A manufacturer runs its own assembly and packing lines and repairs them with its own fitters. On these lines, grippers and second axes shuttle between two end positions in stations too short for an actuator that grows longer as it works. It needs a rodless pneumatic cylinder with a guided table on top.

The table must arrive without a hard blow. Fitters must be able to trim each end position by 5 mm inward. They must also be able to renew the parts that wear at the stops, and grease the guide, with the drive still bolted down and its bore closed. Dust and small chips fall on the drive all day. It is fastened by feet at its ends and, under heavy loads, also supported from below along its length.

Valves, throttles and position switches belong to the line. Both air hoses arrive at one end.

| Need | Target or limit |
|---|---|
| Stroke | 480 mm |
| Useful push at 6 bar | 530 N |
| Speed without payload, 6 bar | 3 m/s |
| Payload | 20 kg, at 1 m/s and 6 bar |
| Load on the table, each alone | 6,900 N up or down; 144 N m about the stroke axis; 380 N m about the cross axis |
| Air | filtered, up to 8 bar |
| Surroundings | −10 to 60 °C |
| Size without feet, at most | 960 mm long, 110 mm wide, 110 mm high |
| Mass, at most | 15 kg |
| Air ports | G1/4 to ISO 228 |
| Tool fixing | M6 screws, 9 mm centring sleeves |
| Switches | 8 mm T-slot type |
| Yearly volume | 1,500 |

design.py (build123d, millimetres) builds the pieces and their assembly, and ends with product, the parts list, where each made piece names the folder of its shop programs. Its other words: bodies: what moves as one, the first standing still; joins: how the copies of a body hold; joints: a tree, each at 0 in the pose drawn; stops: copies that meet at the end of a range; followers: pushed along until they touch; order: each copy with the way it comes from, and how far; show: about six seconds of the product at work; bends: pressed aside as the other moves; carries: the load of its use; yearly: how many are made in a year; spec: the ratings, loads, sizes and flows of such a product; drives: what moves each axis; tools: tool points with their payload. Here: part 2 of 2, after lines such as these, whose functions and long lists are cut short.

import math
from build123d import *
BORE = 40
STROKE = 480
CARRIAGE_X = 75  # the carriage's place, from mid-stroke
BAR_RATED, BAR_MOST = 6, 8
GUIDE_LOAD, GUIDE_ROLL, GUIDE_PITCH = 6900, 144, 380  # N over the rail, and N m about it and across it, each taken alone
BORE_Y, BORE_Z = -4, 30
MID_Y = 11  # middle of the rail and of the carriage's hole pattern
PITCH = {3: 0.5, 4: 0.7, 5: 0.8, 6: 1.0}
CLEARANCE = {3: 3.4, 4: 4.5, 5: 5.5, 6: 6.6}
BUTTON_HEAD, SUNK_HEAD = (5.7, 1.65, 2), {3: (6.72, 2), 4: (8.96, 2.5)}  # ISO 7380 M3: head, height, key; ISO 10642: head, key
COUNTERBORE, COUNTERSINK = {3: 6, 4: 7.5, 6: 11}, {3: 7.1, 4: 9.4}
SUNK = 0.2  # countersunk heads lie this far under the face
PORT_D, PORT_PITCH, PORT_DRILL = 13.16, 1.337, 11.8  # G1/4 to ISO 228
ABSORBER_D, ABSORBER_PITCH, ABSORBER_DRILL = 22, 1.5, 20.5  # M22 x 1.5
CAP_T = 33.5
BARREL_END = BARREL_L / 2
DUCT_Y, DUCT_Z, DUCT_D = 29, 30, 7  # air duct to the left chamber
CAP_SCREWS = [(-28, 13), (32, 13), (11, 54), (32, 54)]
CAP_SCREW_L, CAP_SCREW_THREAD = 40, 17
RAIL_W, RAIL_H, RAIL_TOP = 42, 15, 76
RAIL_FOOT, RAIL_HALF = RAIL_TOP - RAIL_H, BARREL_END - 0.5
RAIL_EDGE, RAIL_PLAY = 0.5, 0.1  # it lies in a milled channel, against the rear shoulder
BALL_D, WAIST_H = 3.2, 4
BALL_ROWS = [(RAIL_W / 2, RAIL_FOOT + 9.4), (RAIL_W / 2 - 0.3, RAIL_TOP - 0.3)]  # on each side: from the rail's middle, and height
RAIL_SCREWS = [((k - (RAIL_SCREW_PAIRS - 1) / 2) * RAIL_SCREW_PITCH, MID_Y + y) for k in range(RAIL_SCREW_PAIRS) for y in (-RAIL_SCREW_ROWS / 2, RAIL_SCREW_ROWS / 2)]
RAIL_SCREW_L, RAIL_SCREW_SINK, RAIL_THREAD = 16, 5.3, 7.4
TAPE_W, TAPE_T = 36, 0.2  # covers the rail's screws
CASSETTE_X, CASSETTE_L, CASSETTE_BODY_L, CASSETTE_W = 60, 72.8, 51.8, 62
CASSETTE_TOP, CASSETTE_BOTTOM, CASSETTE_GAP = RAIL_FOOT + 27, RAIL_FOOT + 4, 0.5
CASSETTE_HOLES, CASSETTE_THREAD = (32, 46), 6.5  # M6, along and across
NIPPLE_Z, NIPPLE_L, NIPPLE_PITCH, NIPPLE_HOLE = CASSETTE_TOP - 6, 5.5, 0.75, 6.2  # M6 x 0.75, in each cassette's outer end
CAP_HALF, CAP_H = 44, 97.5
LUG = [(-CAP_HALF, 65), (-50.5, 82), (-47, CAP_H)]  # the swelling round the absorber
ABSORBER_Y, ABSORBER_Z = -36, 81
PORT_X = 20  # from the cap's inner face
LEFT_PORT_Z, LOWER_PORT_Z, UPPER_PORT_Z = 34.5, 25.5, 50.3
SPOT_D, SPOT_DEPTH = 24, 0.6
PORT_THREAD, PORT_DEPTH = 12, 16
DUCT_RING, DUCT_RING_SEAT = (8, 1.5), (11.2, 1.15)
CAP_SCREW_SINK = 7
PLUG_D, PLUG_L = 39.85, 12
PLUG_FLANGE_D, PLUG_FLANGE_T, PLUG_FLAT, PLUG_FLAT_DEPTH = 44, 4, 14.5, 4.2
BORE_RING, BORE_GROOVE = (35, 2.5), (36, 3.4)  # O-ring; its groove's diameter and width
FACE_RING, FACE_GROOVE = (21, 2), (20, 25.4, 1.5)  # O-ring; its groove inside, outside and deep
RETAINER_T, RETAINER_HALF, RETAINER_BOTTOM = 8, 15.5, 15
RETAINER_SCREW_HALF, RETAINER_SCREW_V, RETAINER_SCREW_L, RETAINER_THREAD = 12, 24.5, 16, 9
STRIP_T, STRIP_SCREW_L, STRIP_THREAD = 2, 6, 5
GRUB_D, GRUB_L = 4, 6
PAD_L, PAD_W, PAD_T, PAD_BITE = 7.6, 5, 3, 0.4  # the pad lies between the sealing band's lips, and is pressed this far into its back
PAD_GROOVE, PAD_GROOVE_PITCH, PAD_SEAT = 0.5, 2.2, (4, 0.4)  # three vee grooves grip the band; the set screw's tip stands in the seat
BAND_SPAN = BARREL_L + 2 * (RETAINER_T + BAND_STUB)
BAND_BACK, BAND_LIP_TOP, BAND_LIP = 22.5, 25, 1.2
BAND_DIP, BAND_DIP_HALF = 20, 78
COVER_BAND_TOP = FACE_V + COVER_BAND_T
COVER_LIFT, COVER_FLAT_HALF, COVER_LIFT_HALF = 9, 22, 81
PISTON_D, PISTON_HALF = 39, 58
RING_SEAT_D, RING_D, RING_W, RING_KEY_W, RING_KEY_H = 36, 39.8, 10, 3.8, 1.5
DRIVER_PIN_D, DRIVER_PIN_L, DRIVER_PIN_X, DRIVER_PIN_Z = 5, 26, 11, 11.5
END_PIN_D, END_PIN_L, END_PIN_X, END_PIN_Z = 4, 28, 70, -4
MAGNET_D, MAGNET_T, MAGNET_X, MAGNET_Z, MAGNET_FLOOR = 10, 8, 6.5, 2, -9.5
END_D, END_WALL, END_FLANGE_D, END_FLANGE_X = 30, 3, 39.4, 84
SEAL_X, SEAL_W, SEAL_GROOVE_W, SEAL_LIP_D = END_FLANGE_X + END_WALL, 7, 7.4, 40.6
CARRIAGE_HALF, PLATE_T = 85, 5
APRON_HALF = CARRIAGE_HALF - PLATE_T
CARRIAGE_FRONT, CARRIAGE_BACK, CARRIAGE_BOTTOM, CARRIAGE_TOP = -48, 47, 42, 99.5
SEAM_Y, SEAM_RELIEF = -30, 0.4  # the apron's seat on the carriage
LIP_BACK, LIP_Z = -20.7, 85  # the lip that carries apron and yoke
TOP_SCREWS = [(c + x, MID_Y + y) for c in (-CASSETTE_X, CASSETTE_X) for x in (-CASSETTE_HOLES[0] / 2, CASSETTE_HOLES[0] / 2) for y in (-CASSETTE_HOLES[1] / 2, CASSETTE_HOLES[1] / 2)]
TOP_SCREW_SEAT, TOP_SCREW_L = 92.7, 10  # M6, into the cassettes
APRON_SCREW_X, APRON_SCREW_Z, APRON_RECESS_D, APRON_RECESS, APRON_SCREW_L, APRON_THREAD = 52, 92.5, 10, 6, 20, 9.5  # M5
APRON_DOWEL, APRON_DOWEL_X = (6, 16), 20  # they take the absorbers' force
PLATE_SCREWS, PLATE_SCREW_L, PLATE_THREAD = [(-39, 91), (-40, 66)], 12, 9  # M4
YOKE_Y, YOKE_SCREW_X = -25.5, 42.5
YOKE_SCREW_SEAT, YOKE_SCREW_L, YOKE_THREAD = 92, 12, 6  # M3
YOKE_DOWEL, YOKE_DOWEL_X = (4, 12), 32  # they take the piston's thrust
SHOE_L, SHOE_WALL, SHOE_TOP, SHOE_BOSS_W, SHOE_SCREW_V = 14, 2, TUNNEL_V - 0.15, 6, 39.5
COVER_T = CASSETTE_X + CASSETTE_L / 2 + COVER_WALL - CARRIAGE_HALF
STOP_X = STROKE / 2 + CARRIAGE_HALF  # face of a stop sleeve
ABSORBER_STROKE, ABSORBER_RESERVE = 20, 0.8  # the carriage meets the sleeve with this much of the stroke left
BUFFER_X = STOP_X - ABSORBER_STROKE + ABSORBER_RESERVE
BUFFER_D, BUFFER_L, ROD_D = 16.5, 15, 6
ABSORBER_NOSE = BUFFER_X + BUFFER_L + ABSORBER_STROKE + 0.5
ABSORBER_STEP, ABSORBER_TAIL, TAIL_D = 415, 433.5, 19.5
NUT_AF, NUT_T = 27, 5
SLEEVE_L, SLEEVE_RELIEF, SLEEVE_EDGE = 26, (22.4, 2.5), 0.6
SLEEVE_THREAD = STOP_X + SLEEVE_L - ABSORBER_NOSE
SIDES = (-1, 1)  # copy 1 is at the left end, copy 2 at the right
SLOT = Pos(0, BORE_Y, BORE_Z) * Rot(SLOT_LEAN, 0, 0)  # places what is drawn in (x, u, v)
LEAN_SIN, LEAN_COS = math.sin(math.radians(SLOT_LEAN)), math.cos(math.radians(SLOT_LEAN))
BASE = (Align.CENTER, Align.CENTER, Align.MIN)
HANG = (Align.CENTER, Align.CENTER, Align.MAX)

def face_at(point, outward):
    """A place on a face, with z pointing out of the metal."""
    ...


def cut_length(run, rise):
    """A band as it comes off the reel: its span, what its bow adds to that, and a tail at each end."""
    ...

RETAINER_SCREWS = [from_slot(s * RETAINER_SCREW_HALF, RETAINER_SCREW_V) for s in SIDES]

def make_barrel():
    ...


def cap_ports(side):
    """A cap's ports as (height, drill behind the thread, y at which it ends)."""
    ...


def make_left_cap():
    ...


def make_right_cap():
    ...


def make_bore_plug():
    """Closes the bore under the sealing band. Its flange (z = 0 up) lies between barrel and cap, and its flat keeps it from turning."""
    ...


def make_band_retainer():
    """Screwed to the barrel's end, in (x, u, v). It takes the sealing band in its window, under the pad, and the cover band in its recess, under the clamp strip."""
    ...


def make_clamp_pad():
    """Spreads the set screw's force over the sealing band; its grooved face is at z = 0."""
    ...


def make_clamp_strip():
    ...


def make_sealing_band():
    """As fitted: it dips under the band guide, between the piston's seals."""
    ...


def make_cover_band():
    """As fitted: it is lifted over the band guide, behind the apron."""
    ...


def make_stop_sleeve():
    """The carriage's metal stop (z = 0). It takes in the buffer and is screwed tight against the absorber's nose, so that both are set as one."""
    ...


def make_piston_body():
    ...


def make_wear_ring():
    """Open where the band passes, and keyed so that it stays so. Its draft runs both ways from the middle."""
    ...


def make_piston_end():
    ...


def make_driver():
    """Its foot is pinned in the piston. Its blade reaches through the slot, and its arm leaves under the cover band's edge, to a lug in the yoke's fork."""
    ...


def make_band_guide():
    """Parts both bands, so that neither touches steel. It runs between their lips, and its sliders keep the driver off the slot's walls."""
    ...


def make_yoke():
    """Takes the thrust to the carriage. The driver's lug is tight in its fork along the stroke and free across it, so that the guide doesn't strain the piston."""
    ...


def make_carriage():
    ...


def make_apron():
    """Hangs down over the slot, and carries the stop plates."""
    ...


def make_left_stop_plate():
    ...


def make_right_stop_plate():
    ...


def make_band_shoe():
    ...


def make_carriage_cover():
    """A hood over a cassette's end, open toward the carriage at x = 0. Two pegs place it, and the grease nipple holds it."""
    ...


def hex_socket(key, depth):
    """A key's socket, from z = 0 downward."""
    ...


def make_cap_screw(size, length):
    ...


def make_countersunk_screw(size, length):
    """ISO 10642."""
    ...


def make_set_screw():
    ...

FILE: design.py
def make_button_screw(length):
    """ISO 7380 M3."""
    head, height, key = BUTTON_HEAD
    with BuildPart() as screw:
        with BuildSketch(Plane.XZ):
            with BuildLine():
                Polyline((1.2, height), (0, height), (0, -length), (1.15, -length), (1.5, 0.35 - length), (1.5, 0), (head / 2, 0), (head / 2, 0.25))
                RadiusArc((head / 2, 0.25), (1.2, height), -3.3)
            make_face()
        revolve(axis=Axis.Z)
        with Locations((0, 0, height)):
            add(hex_socket(key, 1.2), mode=Mode.SUBTRACT)
    return screw.part


def make_dowel(d, length):
    with BuildPart() as dowel:
        Cylinder(d / 2, length, align=BASE)
        chamfer(dowel.edges().filter_by(GeomType.CIRCLE), d / 10)
    return dowel.part


def make_spring_pin(d, length):
    """ISO 8752, as fitted."""
    with BuildPart() as pin:
        Cylinder(d / 2, length, align=BASE)
        chamfer(pin.edges().filter_by(GeomType.CIRCLE), d / 10)
        Cylinder(0.3 * d, length, align=BASE, mode=Mode.SUBTRACT)
        Box(0.3, d, length, align=(Align.CENTER, Align.MIN, Align.MIN), mode=Mode.SUBTRACT)
    return pin.part


def make_magnet():
    with BuildPart() as magnet:
        Cylinder(MAGNET_D / 2, MAGNET_T, align=BASE)
        chamfer(magnet.edges().filter_by(GeomType.CIRCLE), 0.2)
    return magnet.part


def make_o_ring(bore, cord):
    with BuildPart() as ring:
        Torus((bore + cord) / 2, cord / 2)
    return ring.part


def make_piston_seal():
    """A U-cup, 40 x 30 x 7, with its heel at z = 0; its lips are drawn free."""
    r, lip = END_D / 2, SEAL_LIP_D / 2
    with BuildPart() as seal:
        with BuildSketch(Plane.XZ):
            Polygon((r, 0), (END_FLANGE_D / 2, 0), (END_FLANGE_D / 2, 2.5), (lip, SEAL_W - 1), (lip - 0.6, SEAL_W), (lip - 1.5, SEAL_W),
                    (r + 3, 3), (r + 2, 3), (r + 1.2, SEAL_W), (r, SEAL_W), (r - 0.3, SEAL_W - 1), (r, 2.5), align=None)
        revolve(axis=Axis.Z)
    return seal.part


def make_port_plug():
    with BuildPart() as plug:
        Cylinder(PORT_D / 2, 9, align=HANG)
        chamfer(plug.edges().filter_by(GeomType.CIRCLE), 0.7)
        add(hex_socket(6, 5), mode=Mode.SUBTRACT)
    return plug.part


def make_grease_nipple():
    """Funnel type, M6 x 0.75."""
    with BuildPart() as nipple:
        with BuildSketch():
            RegularPolygon(3.5, 6, major_radius=False)
        extrude(amount=3)
        Cylinder(3, NIPPLE_L, align=HANG)
        with Locations((0, 0, 3)):
            Cone(1, 2.6, 1.4, align=HANG, mode=Mode.SUBTRACT)
    return nipple.part


def ball_rows():
    return Locations(*[(s * y, z) for s in SIDES for y, z in BALL_ROWS])


def make_rail():
    """About its own middle: two ground raceways on each side."""
    half, (_, low_row) = RAIL_W / 2, BALL_ROWS[0]
    side = [(half - RAIL_EDGE, RAIL_FOOT), (half, RAIL_FOOT + RAIL_EDGE), (half, RAIL_FOOT + WAIST_H), (half - BALL_D / 2, RAIL_FOOT + WAIST_H + BALL_D / 2),
            (half - BALL_D / 2, low_row), (half, low_row), (half, RAIL_TOP)]
    with BuildPart() as rail:
        with BuildSketch(Plane.YZ):
            Polygon(*side, *[(-y, z) for y, z in side[::-1]], align=None)
            with ball_rows():
                Circle(BALL_D / 2, mode=Mode.SUBTRACT)
        extrude(amount=RAIL_HALF, both=True)
        with BuildSketch(Plane.XY.offset(RAIL_FOOT)):  # the ends are chamfered, so that the cassettes run on
            RectangleRounded(2 * RAIL_HALF, RAIL_W, 2 * RAIL_EDGE)
        extrude(amount=RAIL_H, mode=Mode.INTERSECT)
        chamfer(rail.faces().sort_by(Axis.Z)[-1].edges().filter_by(Axis.Y), RAIL_EDGE)
        with Locations(*[(x, y - MID_Y, RAIL_TOP) for x, y in RAIL_SCREWS]):
            CounterBoreHole(CLEARANCE[4] / 2, COUNTERBORE[4] / 2, RAIL_SCREW_SINK)
    return rail.part


def make_rail_tape():
    with BuildPart() as tape:
        Box(2 * (RAIL_HALF - 2 * RAIL_EDGE), TAPE_W, TAPE_T, align=BASE)
    return tape.part


def make_cassette():
    """A steel body between two moulded ball returns with end seals; its grease point is at +x."""
    with BuildPart() as cassette:
        with Locations((0, 0, CASSETTE_BOTTOM)):
            Box(CASSETTE_BODY_L, CASSETTE_W, CASSETTE_TOP - CASSETTE_BOTTOM, align=BASE)
            chamfer(cassette.edges().filter_by(Axis.X), RAIL_EDGE)
            Box(CASSETTE_L, CASSETTE_W - 4 * CASSETTE_GAP, CASSETTE_TOP - CASSETTE_BOTTOM - CASSETTE_GAP, align=BASE)
        with Locations((0, 0, RAIL_TOP + TAPE_T + CASSETTE_GAP)):
            Box(CASSETTE_L, RAIL_W + 2 * CASSETTE_GAP, RAIL_H, align=HANG, mode=Mode.SUBTRACT)
        with BuildSketch(Plane.YZ):
            with ball_rows():
                Circle(BALL_D / 2)
        extrude(amount=CASSETTE_BODY_L / 2, both=True)
        with Locations((0, 0, CASSETTE_TOP)):
            with GridLocations(*CASSETTE_HOLES, 2, 2):
                Hole(6 / 2, CASSETTE_THREAD)
        with Locations(face_at((CASSETTE_L / 2, 0, NIPPLE_Z), (1, 0, 0))):
            Hole(6 / 2, NIPPLE_L)
    return cassette.part


ROD_L = ABSORBER_NOSE - BUFFER_X - BUFFER_L + 25


def make_absorber_body():
    """Its nose is at z = 0, its tail toward +z."""
    with BuildPart() as body:
        Cylinder(ABSORBER_D / 2, ABSORBER_STEP - ABSORBER_NOSE, align=BASE)
        chamfer(body.edges().filter_by(GeomType.CIRCLE), 0.9)
        Cylinder(TAIL_D / 2, ABSORBER_TAIL - ABSORBER_NOSE, align=BASE)
        chamfer(body.edges().group_by(Axis.Z)[-1], 0.8)
        Cylinder(ROD_D / 2 + 0.03, 50, align=BASE, mode=Mode.SUBTRACT)
        with Locations((0, 0, ABSORBER_TAIL - ABSORBER_NOSE)):
            add(hex_socket(8, 6), mode=Mode.SUBTRACT)
    return body.part


def make_absorber_plunger():
    """The buffer's face is at z = 0."""
    with BuildPart() as plunger:
        Cylinder(BUFFER_D / 2, BUFFER_L, align=BASE)
        fillet(plunger.edges().filter_by(GeomType.CIRCLE), 1.2)
        Cylinder(ROD_D / 2, BUFFER_L + ROD_L, align=BASE)
    return plunger.part


def make_lock_nut():
    with BuildPart() as nut:
        Cylinder(NUT_AF / 2 + 2, NUT_T, align=BASE)
        chamfer(nut.edges().filter_by(GeomType.CIRCLE), 1.2)
        with BuildSketch():
            RegularPolygon(NUT_AF / 2, 6, major_radius=False)
            Circle(ABSORBER_D / 2, mode=Mode.SUBTRACT)
        extrude(amount=NUT_T, mode=Mode.INTERSECT)
    return nut.part


# ---------------------------------------------------------------- assembly


def along(side, x, y, z, turn=0):
    """A place at that end, x from the middle, with z pointing outward and y up."""
    return Plane(origin=(side * x, y, z), x_dir=(0, side, 0), z_dir=(side, 0, 0)).location * Rot(0, 0, turn)


def facing(side):
    """Turns a piece that is drawn for the +x end to that end."""
    return Rot(0, 0, 90 - 90 * side)


if __name__ == "__main__":
    car = Pos(CARRIAGE_X, 0, 0)
    piston = car * SLOT
    front = Rot(90, 0, 0)
    retainers = [SLOT * Pos(s * (BARREL_END + RETAINER_T / 2), 0, 0) for s in SIDES]
    pad_v = BAND_BACK - PAD_BITE

    bore_plug, retainer, pad, strip, sleeve = make_bore_plug(), make_band_retainer(), make_clamp_pad(), make_clamp_strip(), make_stop_sleeve()
    wear_ring, piston_end, seal = make_wear_ring(), make_piston_end(), make_piston_seal()
    cassette, shoe, cover = make_cassette(), make_band_shoe(), make_carriage_cover()
    absorber, plunger, nut, nipple = make_absorber_body(), make_absorber_plunger(), make_lock_nut(), make_grease_nipple()
    bore_ring, face_ring, duct_ring = make_o_ring(*BORE_RING), make_o_ring(*FACE_RING), make_o_ring(*DUCT_RING)
    cap_screw, rail_screw, top_screw = make_cap_screw(6, CAP_SCREW_L), make_cap_screw(4, RAIL_SCREW_L), make_cap_screw(6, TOP_SCREW_L)
    yoke_screw, apron_screw, grub = make_cap_screw(3, YOKE_SCREW_L), make_cap_screw(5, APRON_SCREW_L), make_set_screw()
    retainer_screw, strip_screw = make_button_screw(RETAINER_SCREW_L), make_button_screw(STRIP_SCREW_L)
    plate_screw, shoe_screw = make_countersunk_screw(4, PLATE_SCREW_L), make_countersunk_screw(3, PLATE_SCREW_L)
    yoke_dowel, apron_dowel = make_dowel(*YOKE_DOWEL), make_dowel(*APRON_DOWEL)
    driver_pin, end_pin, magnet = make_spring_pin(DRIVER_PIN_D, DRIVER_PIN_L), make_spring_pin(END_PIN_D, END_PIN_L), make_magnet()

    assembly = Compound(children=[
        Location() * make_barrel(),  # Barrel-1
        Pos(0, MID_Y, 0) * make_rail(),  # Guide rail-1
        *[Pos(x, y, RAIL_TOP - RAIL_SCREW_SINK) * rail_screw for x, y in RAIL_SCREWS],  # Rail screw
        Pos(0, MID_Y, RAIL_TOP) * make_rail_tape(),  # Rail tape-1
        Pos(-BARREL_END, 0, 0) * make_left_cap(),  # Left cap-1
        Pos(BARREL_END, 0, 0) * make_right_cap(),  # Right cap-1
        *[along(s, BARREL_END + CAP_T - CAP_SCREW_SINK, y, z) * cap_screw for s in SIDES for y, z in CAP_SCREWS],  # Cap screw
        Pos(-BARREL_END - PORT_X, SPOT_DEPTH - CAP_HALF, LEFT_PORT_Z) * front * make_port_plug(),  # Port plug-1
        *[SLOT * along(s, BARREL_END, 0, 0) * bore_plug for s in SIDES],  # Bore plug
        *[along(s, BARREL_END - PLUG_L / 2, BORE_Y, BORE_Z) * bore_ring for s in SIDES],  # Bore O-ring
        *[along(s, BARREL_END + PLUG_FLANGE_T - FACE_GROOVE[2] / 2, BORE_Y, BORE_Z) * face_ring for s in SIDES],  # Face O-ring
        *[along(s, BARREL_END + DUCT_RING_SEAT[1] / 2, DUCT_Y, DUCT_Z) * duct_ring for s in SIDES],  # Duct O-ring
        SLOT * make_sealing_band(),  # Sealing band-1
        SLOT * make_cover_band(),  # Cover band-1
        *[at * retainer for at in retainers],  # Band retainer
        *[along(s, BARREL_END + RETAINER_T, y, z) * retainer_screw for s in SIDES for y, z in RETAINER_SCREWS],  # Retainer screw
        *[at * Pos(0, 0, pad_v) * pad for at in retainers],  # Clamp pad
        *[at * Pos(0, 0, pad_v + PAD_T - PAD_SEAT[1] + GRUB_L) * grub for at in retainers],  # Band set screw
        *[at * Pos(0, 0, COVER_BAND_TOP) * strip for at in retainers],  # Clamp strip
        *[at * Pos(0, s * RETAINER_SCREW_HALF, COVER_BAND_TOP + STRIP_T) * strip_screw for at in retainers for s in SIDES],  # Strip screw
        *[along(s, ABSORBER_NOSE, ABSORBER_Y, ABSORBER_Z) * absorber for s in SIDES],  # Absorber body
        *[along(s, BUFFER_X, ABSORBER_Y, ABSORBER_Z) * plunger for s in SIDES],  # Absorber plunger
        *[along(s, BARREL_END - NUT_T, ABSORBER_Y, ABSORBER_Z, -30 * s) * nut for s in SIDES],  # Lock nut
        *[along(s, STOP_X, ABSORBER_Y, ABSORBER_Z) * sleeve for s in SIDES],  # Stop sleeve
        piston * make_piston_body(),  # Piston body-1
        *[piston * Pos(s * (PISTON_HALF - RING_W / 2), 0, 0) * wear_ring for s in SIDES],  # Wear ring
        *[piston * facing(s) * piston_end for s in SIDES],  # Piston end
        *[piston * along(s, SEAL_X, 0, 0) * seal for s in SIDES],  # Piston seal
        *[piston * Pos(s * END_PIN_X, END_PIN_L / 2, END_PIN_Z) * front * end_pin for s in SIDES],  # End pin
        *[piston * Pos(s * MAGNET_X, MAGNET_FLOOR, MAGNET_Z) * front * magnet for s in SIDES],  # Magnet
        piston * make_driver(),  # Driver-1
        piston * make_band_guide(),  # Band guide-1
        *[piston * Pos(s * DRIVER_PIN_X, DRIVER_PIN_L / 2, DRIVER_PIN_Z) * front * driver_pin for s in SIDES],  # Driver pin
        *[car * Pos(s * CASSETTE_X, MID_Y, 0) * facing(s) * cassette for s in SIDES],  # Guide cassette
        car * make_carriage(),  # Carriage-1
        *[car * Pos(x, y, TOP_SCREW_SEAT) * top_screw for x, y in TOP_SCREWS],  # Cassette screw
        car * Pos(0, YOKE_Y, 0) * make_yoke(),  # Yoke-1
        *[car * Pos(s * YOKE_DOWEL_X, YOKE_Y, LIP_Z - YOKE_DOWEL[1] / 2) * yoke_dowel for s in SIDES],  # Yoke dowel
        *[car * Pos(s * YOKE_SCREW_X, YOKE_Y, YOKE_SCREW_SEAT) * yoke_screw for s in SIDES],  # Yoke screw
        car * make_apron(),  # Apron-1
        *[car * Pos(s * APRON_DOWEL_X, SEAM_Y + APRON_DOWEL[1] / 2, APRON_SCREW_Z) * front * apron_dowel for s in SIDES],  # Apron dowel
        *[car * Pos(s * APRON_SCREW_X, CARRIAGE_FRONT + APRON_RECESS, APRON_SCREW_Z) * front * apron_screw for s in SIDES],  # Apron screw
        car * Pos(-APRON_HALF, 0, 0) * make_left_stop_plate(),  # Left stop plate-1
        car * Pos(APRON_HALF, 0, 0) * make_right_stop_plate(),  # Right stop plate-1
        *[car * along(s, CARRIAGE_HALF - SUNK, y, z) * plate_screw for s in SIDES for y, z in PLATE_SCREWS],  # Plate screw
        *[piston * facing(s) * shoe for s in SIDES],  # Band shoe
        *[piston * along(s, CARRIAGE_HALF - SUNK, 0, SHOE_SCREW_V) * shoe_screw for s in SIDES],  # Shoe screw
        *[car * Pos(s * CARRIAGE_HALF, MID_Y, 0) * facing(s) * cover for s in SIDES],  # Carriage cover
        *[car * along(s, CARRIAGE_HALF + COVER_T, MID_Y, NIPPLE_Z) * nipple for s in SIDES],  # Grease nipple
    ])


def copies(name, first=1, last=None):
    """Copies first to last of a piece."""
    return [f"{name}-{k}" for k in range(first, (last or first) + 1)]


def both(*names):
    return [copy for name in names for copy in copies(name, 1, 2)]


def made(folder, material, finish, **more):
    return {"folder": folder, "material": material, "finish": finish, **more}


def thread(male, d, pitch, start, end):
    return {"male": male, "d": d, "pitch": pitch, "from": list(start), "to": list(end)}


def cap_threads(side):
    ports = [thread(False, PORT_D, PORT_PITCH, (side * PORT_X, -CAP_HALF, z), (side * PORT_X, PORT_THREAD - CAP_HALF, z)) for z, _, _ in cap_ports(side)]
    return [thread(False, ABSORBER_D, ABSORBER_PITCH, (0, ABSORBER_Y, ABSORBER_Z), (side * CAP_T, ABSORBER_Y, ABSORBER_Z)), *ports]


def put(names, way, travel):
    return {"put": names, "from": list(way), "travel": travel}


ANODISED, YELLOW_ZINC, BLACK = "anodised aluminium", "#c2b676 zinc steel", "black plastic"
ABSORBER = "hydraulic shock absorber M22x1.5, self-adjusting, 30 J a stroke"
# Each cassette is rated 12.4 kN running and 21.6 kN standing, and 420 N m standing in roll; the bearing maker sets the preload, and each is run onto the rail from its plastic arbor
GUIDE = f"wide profile rail ball guide size 27 (WE27 type): black rail 42 x 15 x {2 * RAIL_HALF:g} with two matched cassettes, light preload, no play"
UP, DOWN, FRONT = (0, 0, 1), (0, 0, -1), (0, -1, 0)
SLOT_UP, SLOT_FRONT = (0, -LEAN_SIN, LEAN_COS), (0, -LEAN_COS, -LEAN_SIN)
ENDS = ((1, -1, "Left"), (2, 1, "Right"))
TRAVEL = [-STROKE / 2 - CARRIAGE_X, STROKE / 2 - CARRIAGE_X]
PISTON_AREA = math.pi * BORE**2 / 4
THRUST = round(PISTON_AREA * BAR_RATED / 10)  # before the seals' friction, as such drives are rated
PORTS_Y = PORT_THREAD / 2 - CAP_HALF

product = {
    "name": "Rodless pneumatic linear drive, 40 mm bore, 480 mm stroke",
    "yearly": 1500,
    "pieces": {
        "Barrel": made("barrel", "aluminium 6063-T6", ANODISED),
        "Left cap": made("left_cap", "aluminium 6061-T6", ANODISED, threads=cap_threads(-1)),
        "Right cap": made("right_cap", "aluminium 6061-T6", ANODISED, threads=cap_threads(1)),
        "Bore plug": made("bore_plug", "aluminium 6061-T6", "aluminium"),
        "Band retainer": made("band_retainer", "mild steel S235", "zinc steel"),
        "Clamp pad": made("clamp_pad", "mild steel S235", "zinc steel"),
        "Clamp strip": made("clamp_strip", "mild steel S235", "zinc steel"),
        "Stop sleeve": made("stop_sleeve", "free-cutting steel 11SMnPb30", YELLOW_ZINC,
                            threads=[thread(False, ABSORBER_D, ABSORBER_PITCH, (0, 0, SLEEVE_L), (0, 0, SLEEVE_L - SLEEVE_THREAD))]),
        "Piston body": made("piston_body", "aluminium 6061-T6", "aluminium"),
        "Wear ring": made("wear_ring", "acetal (POM)", "white plastic"),
        "Piston end": made("piston_end", "acetal (POM)", "white plastic"),
        "Driver": made("driver", "alloy steel 42CrMo4", "blackened steel"),
        "Band guide": made("band_guide", "acetal (POM)", "white plastic"),
        "Yoke": made("yoke", "steel C45", "blackened steel"),
        "Carriage": made("carriage", "aluminium 6063-T6", ANODISED),
        "Apron": made("apron", "aluminium 6063-T6", ANODISED),
        "Left stop plate": made("left_stop_plate", "steel C45", "zinc steel"),
        "Right stop plate": made("right_stop_plate", "steel C45", "zinc steel"),
        "Band shoe": made("band_shoe", "acetal (POM)", BLACK),
        "Carriage cover": made("carriage_cover", "acetal (POM)", BLACK),
        "Absorber body": {"bought": ABSORBER, "material": "steel", "finish": YELLOW_ZINC, "grams": 200,
                          "threads": [thread(True, ABSORBER_D, ABSORBER_PITCH, (0, 0, ABSORBER_STEP - ABSORBER_NOSE), (0, 0, 0))]},
        "Absorber plunger": {"bought": ABSORBER, "material": "steel", "finish": "#f0e8d4 plastic", "grams": 20},
        "Lock nut": {"bought": "thin lock nut M22x1.5, 27 across flats", "material": "steel", "finish": YELLOW_ZINC,
                     "threads": [thread(False, ABSORBER_D, ABSORBER_PITCH, (0, 0, 0), (0, 0, NUT_T))]},
        "Guide rail": {"bought": GUIDE, "material": "steel", "finish": "blackened steel", "grams": 3280},
        "Guide cassette": {"bought": GUIDE, "material": "steel", "finish": "steel", "grams": 350, "threads": [
            *[thread(False, 6, PITCH[6], (x - CASSETTE_X, y - MID_Y, CASSETTE_TOP), (x - CASSETTE_X, y - MID_Y, CASSETTE_TOP - CASSETTE_THREAD)) for x, y in TOP_SCREWS if x > 0],
            thread(False, 6, NIPPLE_PITCH, (CASSETTE_L / 2, 0, NIPPLE_Z), (CASSETTE_L / 2 - NIPPLE_L, 0, NIPPLE_Z))]},
        "Rail tape": {"bought": f"self-adhesive steel cover tape for profile rails, {TAPE_W} x {TAPE_T}, by the metre", "material": "steel", "finish": "blackened steel"},
        "Sealing band": {"bought": f"cord-reinforced polyurethane sealing band for slotted cylinders, by the metre, cut to {cut_length(BAND_DIP_HALF, BAND_DIP)} and trimmed when taut",
                         "material": "TPU", "finish": "#c9a45a plastic"},
        "Cover band": {"bought": f"polyurethane cover band for slotted cylinders, by the metre, cut to {cut_length(COVER_LIFT_HALF - COVER_FLAT_HALF, COVER_LIFT)} and trimmed when taut",
                       "material": "TPU", "finish": BLACK},
        "Piston seal": {"bought": "pneumatic lip seal 40 x 30 x 7, polyurethane", "material": "TPU", "finish": "#2f6fb0 rubber", "grams": 3},
        "Port plug": {"bought": "socket screw plug G1/4, with thread sealant", "material": "steel", "finish": "zinc steel",
                      "threads": [thread(True, PORT_D, PORT_PITCH, (0, 0, 0), (0, 0, -9))]},
        "Grease nipple": {"bought": "funnel grease nipple M6x0.75", "material": "steel", "finish": "zinc steel",
                          "threads": [thread(True, 6, NIPPLE_PITCH, (0, 0, 0), (0, 0, -NIPPLE_L))]},
        "Bore O-ring": {"bought": "ORING %gx%g" % BORE_RING, "material": "rubber NBR"},
        "Face O-ring": {"bought": "ORING %gx%g" % FACE_RING, "material": "rubber NBR"},
        "Duct O-ring": {"bought": "ORING %gx%g" % DUCT_RING, "material": "rubber NBR"},
        "Magnet": {"bought": f"MAGNET {MAGNET_D}x{MAGNET_T}"},
        "Driver pin": {"bought": f"spring pin ISO 8752 {DRIVER_PIN_D}x{DRIVER_PIN_L}", "material": "spring steel", "finish": "blackened steel"},
        "End pin": {"bought": f"spring pin ISO 8752 {END_PIN_D}x{END_PIN_L}", "material": "spring steel", "finish": "blackened steel"},
        # Screws that go into metal get medium thread locker
        "Cap screw": {"bought": f"ISO4762 M6x{CAP_SCREW_L}"},
        "Rail screw": {"bought": f"ISO4762 M4x{RAIL_SCREW_L}"},
        "Cassette screw": {"bought": f"ISO4762 M6x{TOP_SCREW_L}", "finish": "blackened steel"},
        "Yoke screw": {"bought": f"ISO4762 M3x{YOKE_SCREW_L}", "finish": "blackened steel"},
        "Apron screw": {"bought": f"ISO4762 M5x{APRON_SCREW_L}", "finish": "zinc steel"},
        "Plate screw": {"bought": f"ISO10642 M4x{PLATE_SCREW_L}", "finish": "zinc steel"},
        "Shoe screw": {"bought": f"ISO10642 M3x{PLATE_SCREW_L}", "finish": "zinc steel"},
        "Retainer screw": {"bought": f"ISO7380 M3x{RETAINER_SCREW_L}"},
        "Strip screw": {"bought": f"ISO7380 M3x{STRIP_SCREW_L}"},
        "Band set screw": {"bought": f"ISO4026 M{GRUB_D}x{GRUB_L}"},
        "Yoke dowel": {"bought": "ISO2338 %gx%g" % YOKE_DOWEL},
        "Apron dowel": {"bought": "ISO2338 %gx%g" % APRON_DOWEL},
    },
    "bodies": {
        "frame": ["Barrel-1"],
        "carriage": ["Carriage-1", "Apron-1", "Yoke-1", "Driver-1", "Band guide-1", "Piston body-1", "Left stop plate-1", "Right stop plate-1",
                     *both("Guide cassette", "Wear ring", "Piston end", "Piston seal", "End pin", "Magnet", "Driver pin", "Yoke dowel", "Yoke screw",
                           "Apron dowel", "Apron screw", "Band shoe", "Shoe screw", "Carriage cover", "Grease nipple"),
                     *copies("Cassette screw", 1, len(TOP_SCREWS)), *copies("Plate screw", 1, 4)],
        "left plunger": ["Absorber plunger-1"],
        "right plunger": ["Absorber plunger-2"],
    },
    "joins": [
        *[[pin, "Piston body-1", "press"] for pin in both("End pin", "Driver pin")],
        *[[pin, "Driver-1", "press"] for pin in both("Driver pin")],
        *[[f"End pin-{k}", f"Piston end-{k}", "press"] for k, s, hand in ENDS],
        *[[dowel, "Yoke-1", "press"] for dowel in both("Yoke dowel")],
        *[[dowel, "Carriage-1", "press"] for dowel in both("Apron dowel")],
        *[[magnet, "Piston body-1", "glue"] for magnet in both("Magnet")],
        ["Rail tape-1", "Guide rail-1", "glue"],
    ],
    "joints": [
        {"name": "stroke", "type": "slide", "on": "frame", "moves": "carriage", "at": [CARRIAGE_X, MID_Y, RAIL_TOP], "axis": [1, 0, 0], "range": TRAVEL},
        *[{"name": f"{hand.lower()} absorber", "type": "slide", "on": "frame", "moves": f"{hand.lower()} plunger",
           "at": [s * ABSORBER_NOSE, ABSORBER_Y, ABSORBER_Z], "axis": [s, 0, 0], "range": [0, ABSORBER_STROKE]} for k, s, hand in ENDS],
    ],
    "stops": [{"joint": "stroke", "at": TRAVEL[k - 1], "between": [f"{hand} stop plate-1", f"Stop sleeve-{k}"]} for k, s, hand in ENDS],
    "followers": [{"joint": f"{hand.lower()} absorber", "between": [f"Absorber plunger-{k}", f"{hand} stop plate-1"], "toward": -1} for k, s, hand in ENDS],
    "bends": [
        *[["Sealing band-1", copy] for copy in ("Band guide-1", *both("Piston end", "Piston seal"))],
        *[["Cover band-1", copy] for copy in ("Band guide-1", *both("Band shoe"))],
    ],
    # Air drives it. The right cap's upper port feeds the right chamber, its lower port the left one; valve and throttles are the user's.
    "drives": [{"joint": "stroke", "by": ["Barrel-1", "Piston body-1"], "rated": THRUST,
                "peak": round(PISTON_AREA * BAR_MOST / 10), "speed": 3000, "brake": False}],

    # Top speed and full payload don't go together: the absorbers set the limit, and the user's throttles keep to it. They stop the empty carriage
    # from 3 m/s at 6 bar and 2.8 m/s at 8 bar, and 20 kg from 1.1 m/s at 6 bar and 0.9 m/s at 8 bar. The payload is an estimate.
    "tools": [{"on": "Carriage-1", "at": [CARRIAGE_X, MID_Y, CARRIAGE_TOP], "payload_kg": 20}],
    "order": [
        {"put": ["Barrel-1"]},
        put(["Guide rail-1"], UP, 40),
        put(copies("Rail screw", 1, len(RAIL_SCREWS)), UP, 30),
        put(["Rail tape-1"], UP, 20),
        {"group": "driver", "steps": [{"put": ["Band guide-1"]}, put(["Driver-1"], SLOT_UP, 40)]},
        {"group": "piston", "steps": [
            {"put": ["Piston body-1"]},
            put(both("Magnet"), SLOT_FRONT, 20),
            *[put([f"{name}-{k}"], (s, 0, 0), 60) for name in ("Wear ring", "Piston end", "Piston seal") for k, s, hand in ENDS],
            put(both("End pin"), SLOT_FRONT, 40),
            put(["Sealing band-1"], SLOT_UP, 40),
            put(["@driver"], SLOT_UP, 40),
            put(both("Driver pin"), SLOT_FRONT, 40),
        ]},
        put(["@piston"], (1, 0, 0), BAND_SPAN + 10),
        *[step for k, s, hand in ENDS for step in (
            {"group": f"{hand.lower()} plug", "steps": [
                {"put": [f"Bore plug-{k}"]}, put([f"Bore O-ring-{k}"], (-s, 0, 0), 15), put([f"Face O-ring-{k}"], (s, 0, 0), 10)]},
            put([f"@{hand.lower()} plug"], (s, 0, 0), 30),
            put([f"Band retainer-{k}"], (s, 0, 0), 20),
            put(copies("Retainer screw", 2 * k - 1, 2 * k), (s, 0, 0), 25),
            put([f"Clamp pad-{k}"], (s, 0, 0), 15),
            put([f"Band set screw-{k}"], SLOT_UP, 20),
            put([f"Guide cassette-{k}"], (s, 0, 0), BARREL_END - s * CARRIAGE_X),
        )],
        put(["Cover band-1"], SLOT_UP, 20),
        {"group": "yoke", "steps": [{"put": ["Yoke-1"]}, put(both("Yoke dowel"), UP, 15)]},
        {"group": "carriage", "steps": [
            {"put": ["Carriage-1"]},
            put(both("Apron dowel"), FRONT, 20),
            put(["@yoke"], DOWN, 20),
            put(both("Yoke screw"), UP, 25),
        ]},
        put(["@carriage"], UP, 40),
        put(copies("Cassette screw", 1, len(TOP_SCREWS)), UP, 25),
        put(["Apron-1"], FRONT, 30),
        put(both("Apron screw"), FRONT, 30),
        *[step for k, s, hand in ENDS for step in (
            {"group": f"{hand.lower()} plate", "steps": [
                {"put": [f"{hand} stop plate-1"]}, put([f"Band shoe-{k}"], (-s, 0, 0), 15), put([f"Shoe screw-{k}"], (s, 0, 0), 20)]},
            {"put": [f"@{hand.lower()} plate"], "path": [[s * 22, 0, 0], [0, -40, 0]]},
            {"put": copies("Plate screw", 2 * k - 1, 2 * k), "path": [[s * 20, 0, 0], [0, -30, 0]]},
            {"put": [f"Carriage cover-{k}"], "path": [[s * 20, 0, 0], [0, 0, 40]]},
            {"put": [f"Grease nipple-{k}"], "path": [[s * 10, 0, 0], [0, 0, 30]]},
            put([f"Clamp strip-{k}"], SLOT_UP, 30),
            put(copies("Strip screw", 2 * k - 1, 2 * k), SLOT_UP, 30),
        )],
        *[step for k, s, hand in ENDS for step in (
            {"group": f"{hand.lower()} cap", "steps": [{"put": [f"{hand} cap-1"]}, put([f"Duct O-ring-{k}"], (-s, 0, 0), 10)]},
            put([f"@{hand.lower()} cap"], (s, 0, 0), 30),
            put(copies("Cap screw", 4 * k - 3, 4 * k), (s, 0, 0), 55),
            put([f"Absorber body-{k}", f"Absorber plunger-{k}"], (s, 0, 0), 90),
            {"put": [f"Lock nut-{k}"], "path": [[-s * 55, 0, 0], [0, 0, 40]]},
            {"put": [f"Stop sleeve-{k}"], "path": [[-s * 50, 0, 0], [0, 0, 40]]},
        )],
        put(["Port plug-1"], FRONT, 20),
    ],
    "show": [
        {"move": {"stroke": TRAVEL[1]}, "seconds": 0.9},
        {"move": {"stroke": TRAVEL[0]}, "seconds": 1.8},
        {"move": {"stroke": TRAVEL[1]}, "seconds": 1.8},
        {"move": {"stroke": 0}, "seconds": 1.2},
    ],
    "carries": [{"on": ["Carriage-1"], "newtons": 200}],
    "spec": {
        "grams": 12600,
        "size": [2 * ABSORBER_TAIL, CARRIAGE_BACK - LUG[1][0], CARRIAGE_TOP],
        "mates": [["Right cap-1", "G1/4"], ["Left cap-1", "G1/4"], ["Carriage-1", "M6"]],
        "work": [{"drive": "stroke", "by": "fluid", "out": "stroke", "travel": STROKE, "newtons": 530, "rated": THRUST}],
        "loads": [
            *[{"on": "Carriage-1", "newtons": GUIDE_LOAD, "way": list(way), "at": [CARRIAGE_X, MID_Y, CARRIAGE_TOP]} for way in (DOWN, UP)],
            # The rated moments, each as a force on an edge of the table
            *[{"on": "Carriage-1", "newtons": round(1000 * moment / math.hypot(x, y)), "way": list(way), "at": [CARRIAGE_X + x, MID_Y + y, CARRIAGE_TOP]}
              for moment, x, y in ((GUIDE_ROLL, 0, CARRIAGE_BACK - MID_Y), (GUIDE_PITCH, CARRIAGE_HALF, 0)) for way in (DOWN, UP)],
            {"in": "Barrel-1", "bar": BAR_MOST},
        ],
        "flows": [
            {"of": "air", "bar": BAR_MOST, "in": [BARREL_END + PORT_X, PORTS_Y, LOWER_PORT_Z], "out": [-300, BORE_Y, BORE_Z], "bore": 5},
            {"of": "air", "bar": BAR_MOST, "in": [BARREL_END + PORT_X, PORTS_Y, UPPER_PORT_Z], "out": [300, BORE_Y, BORE_Z], "bore": 5},
        ],
    },
}
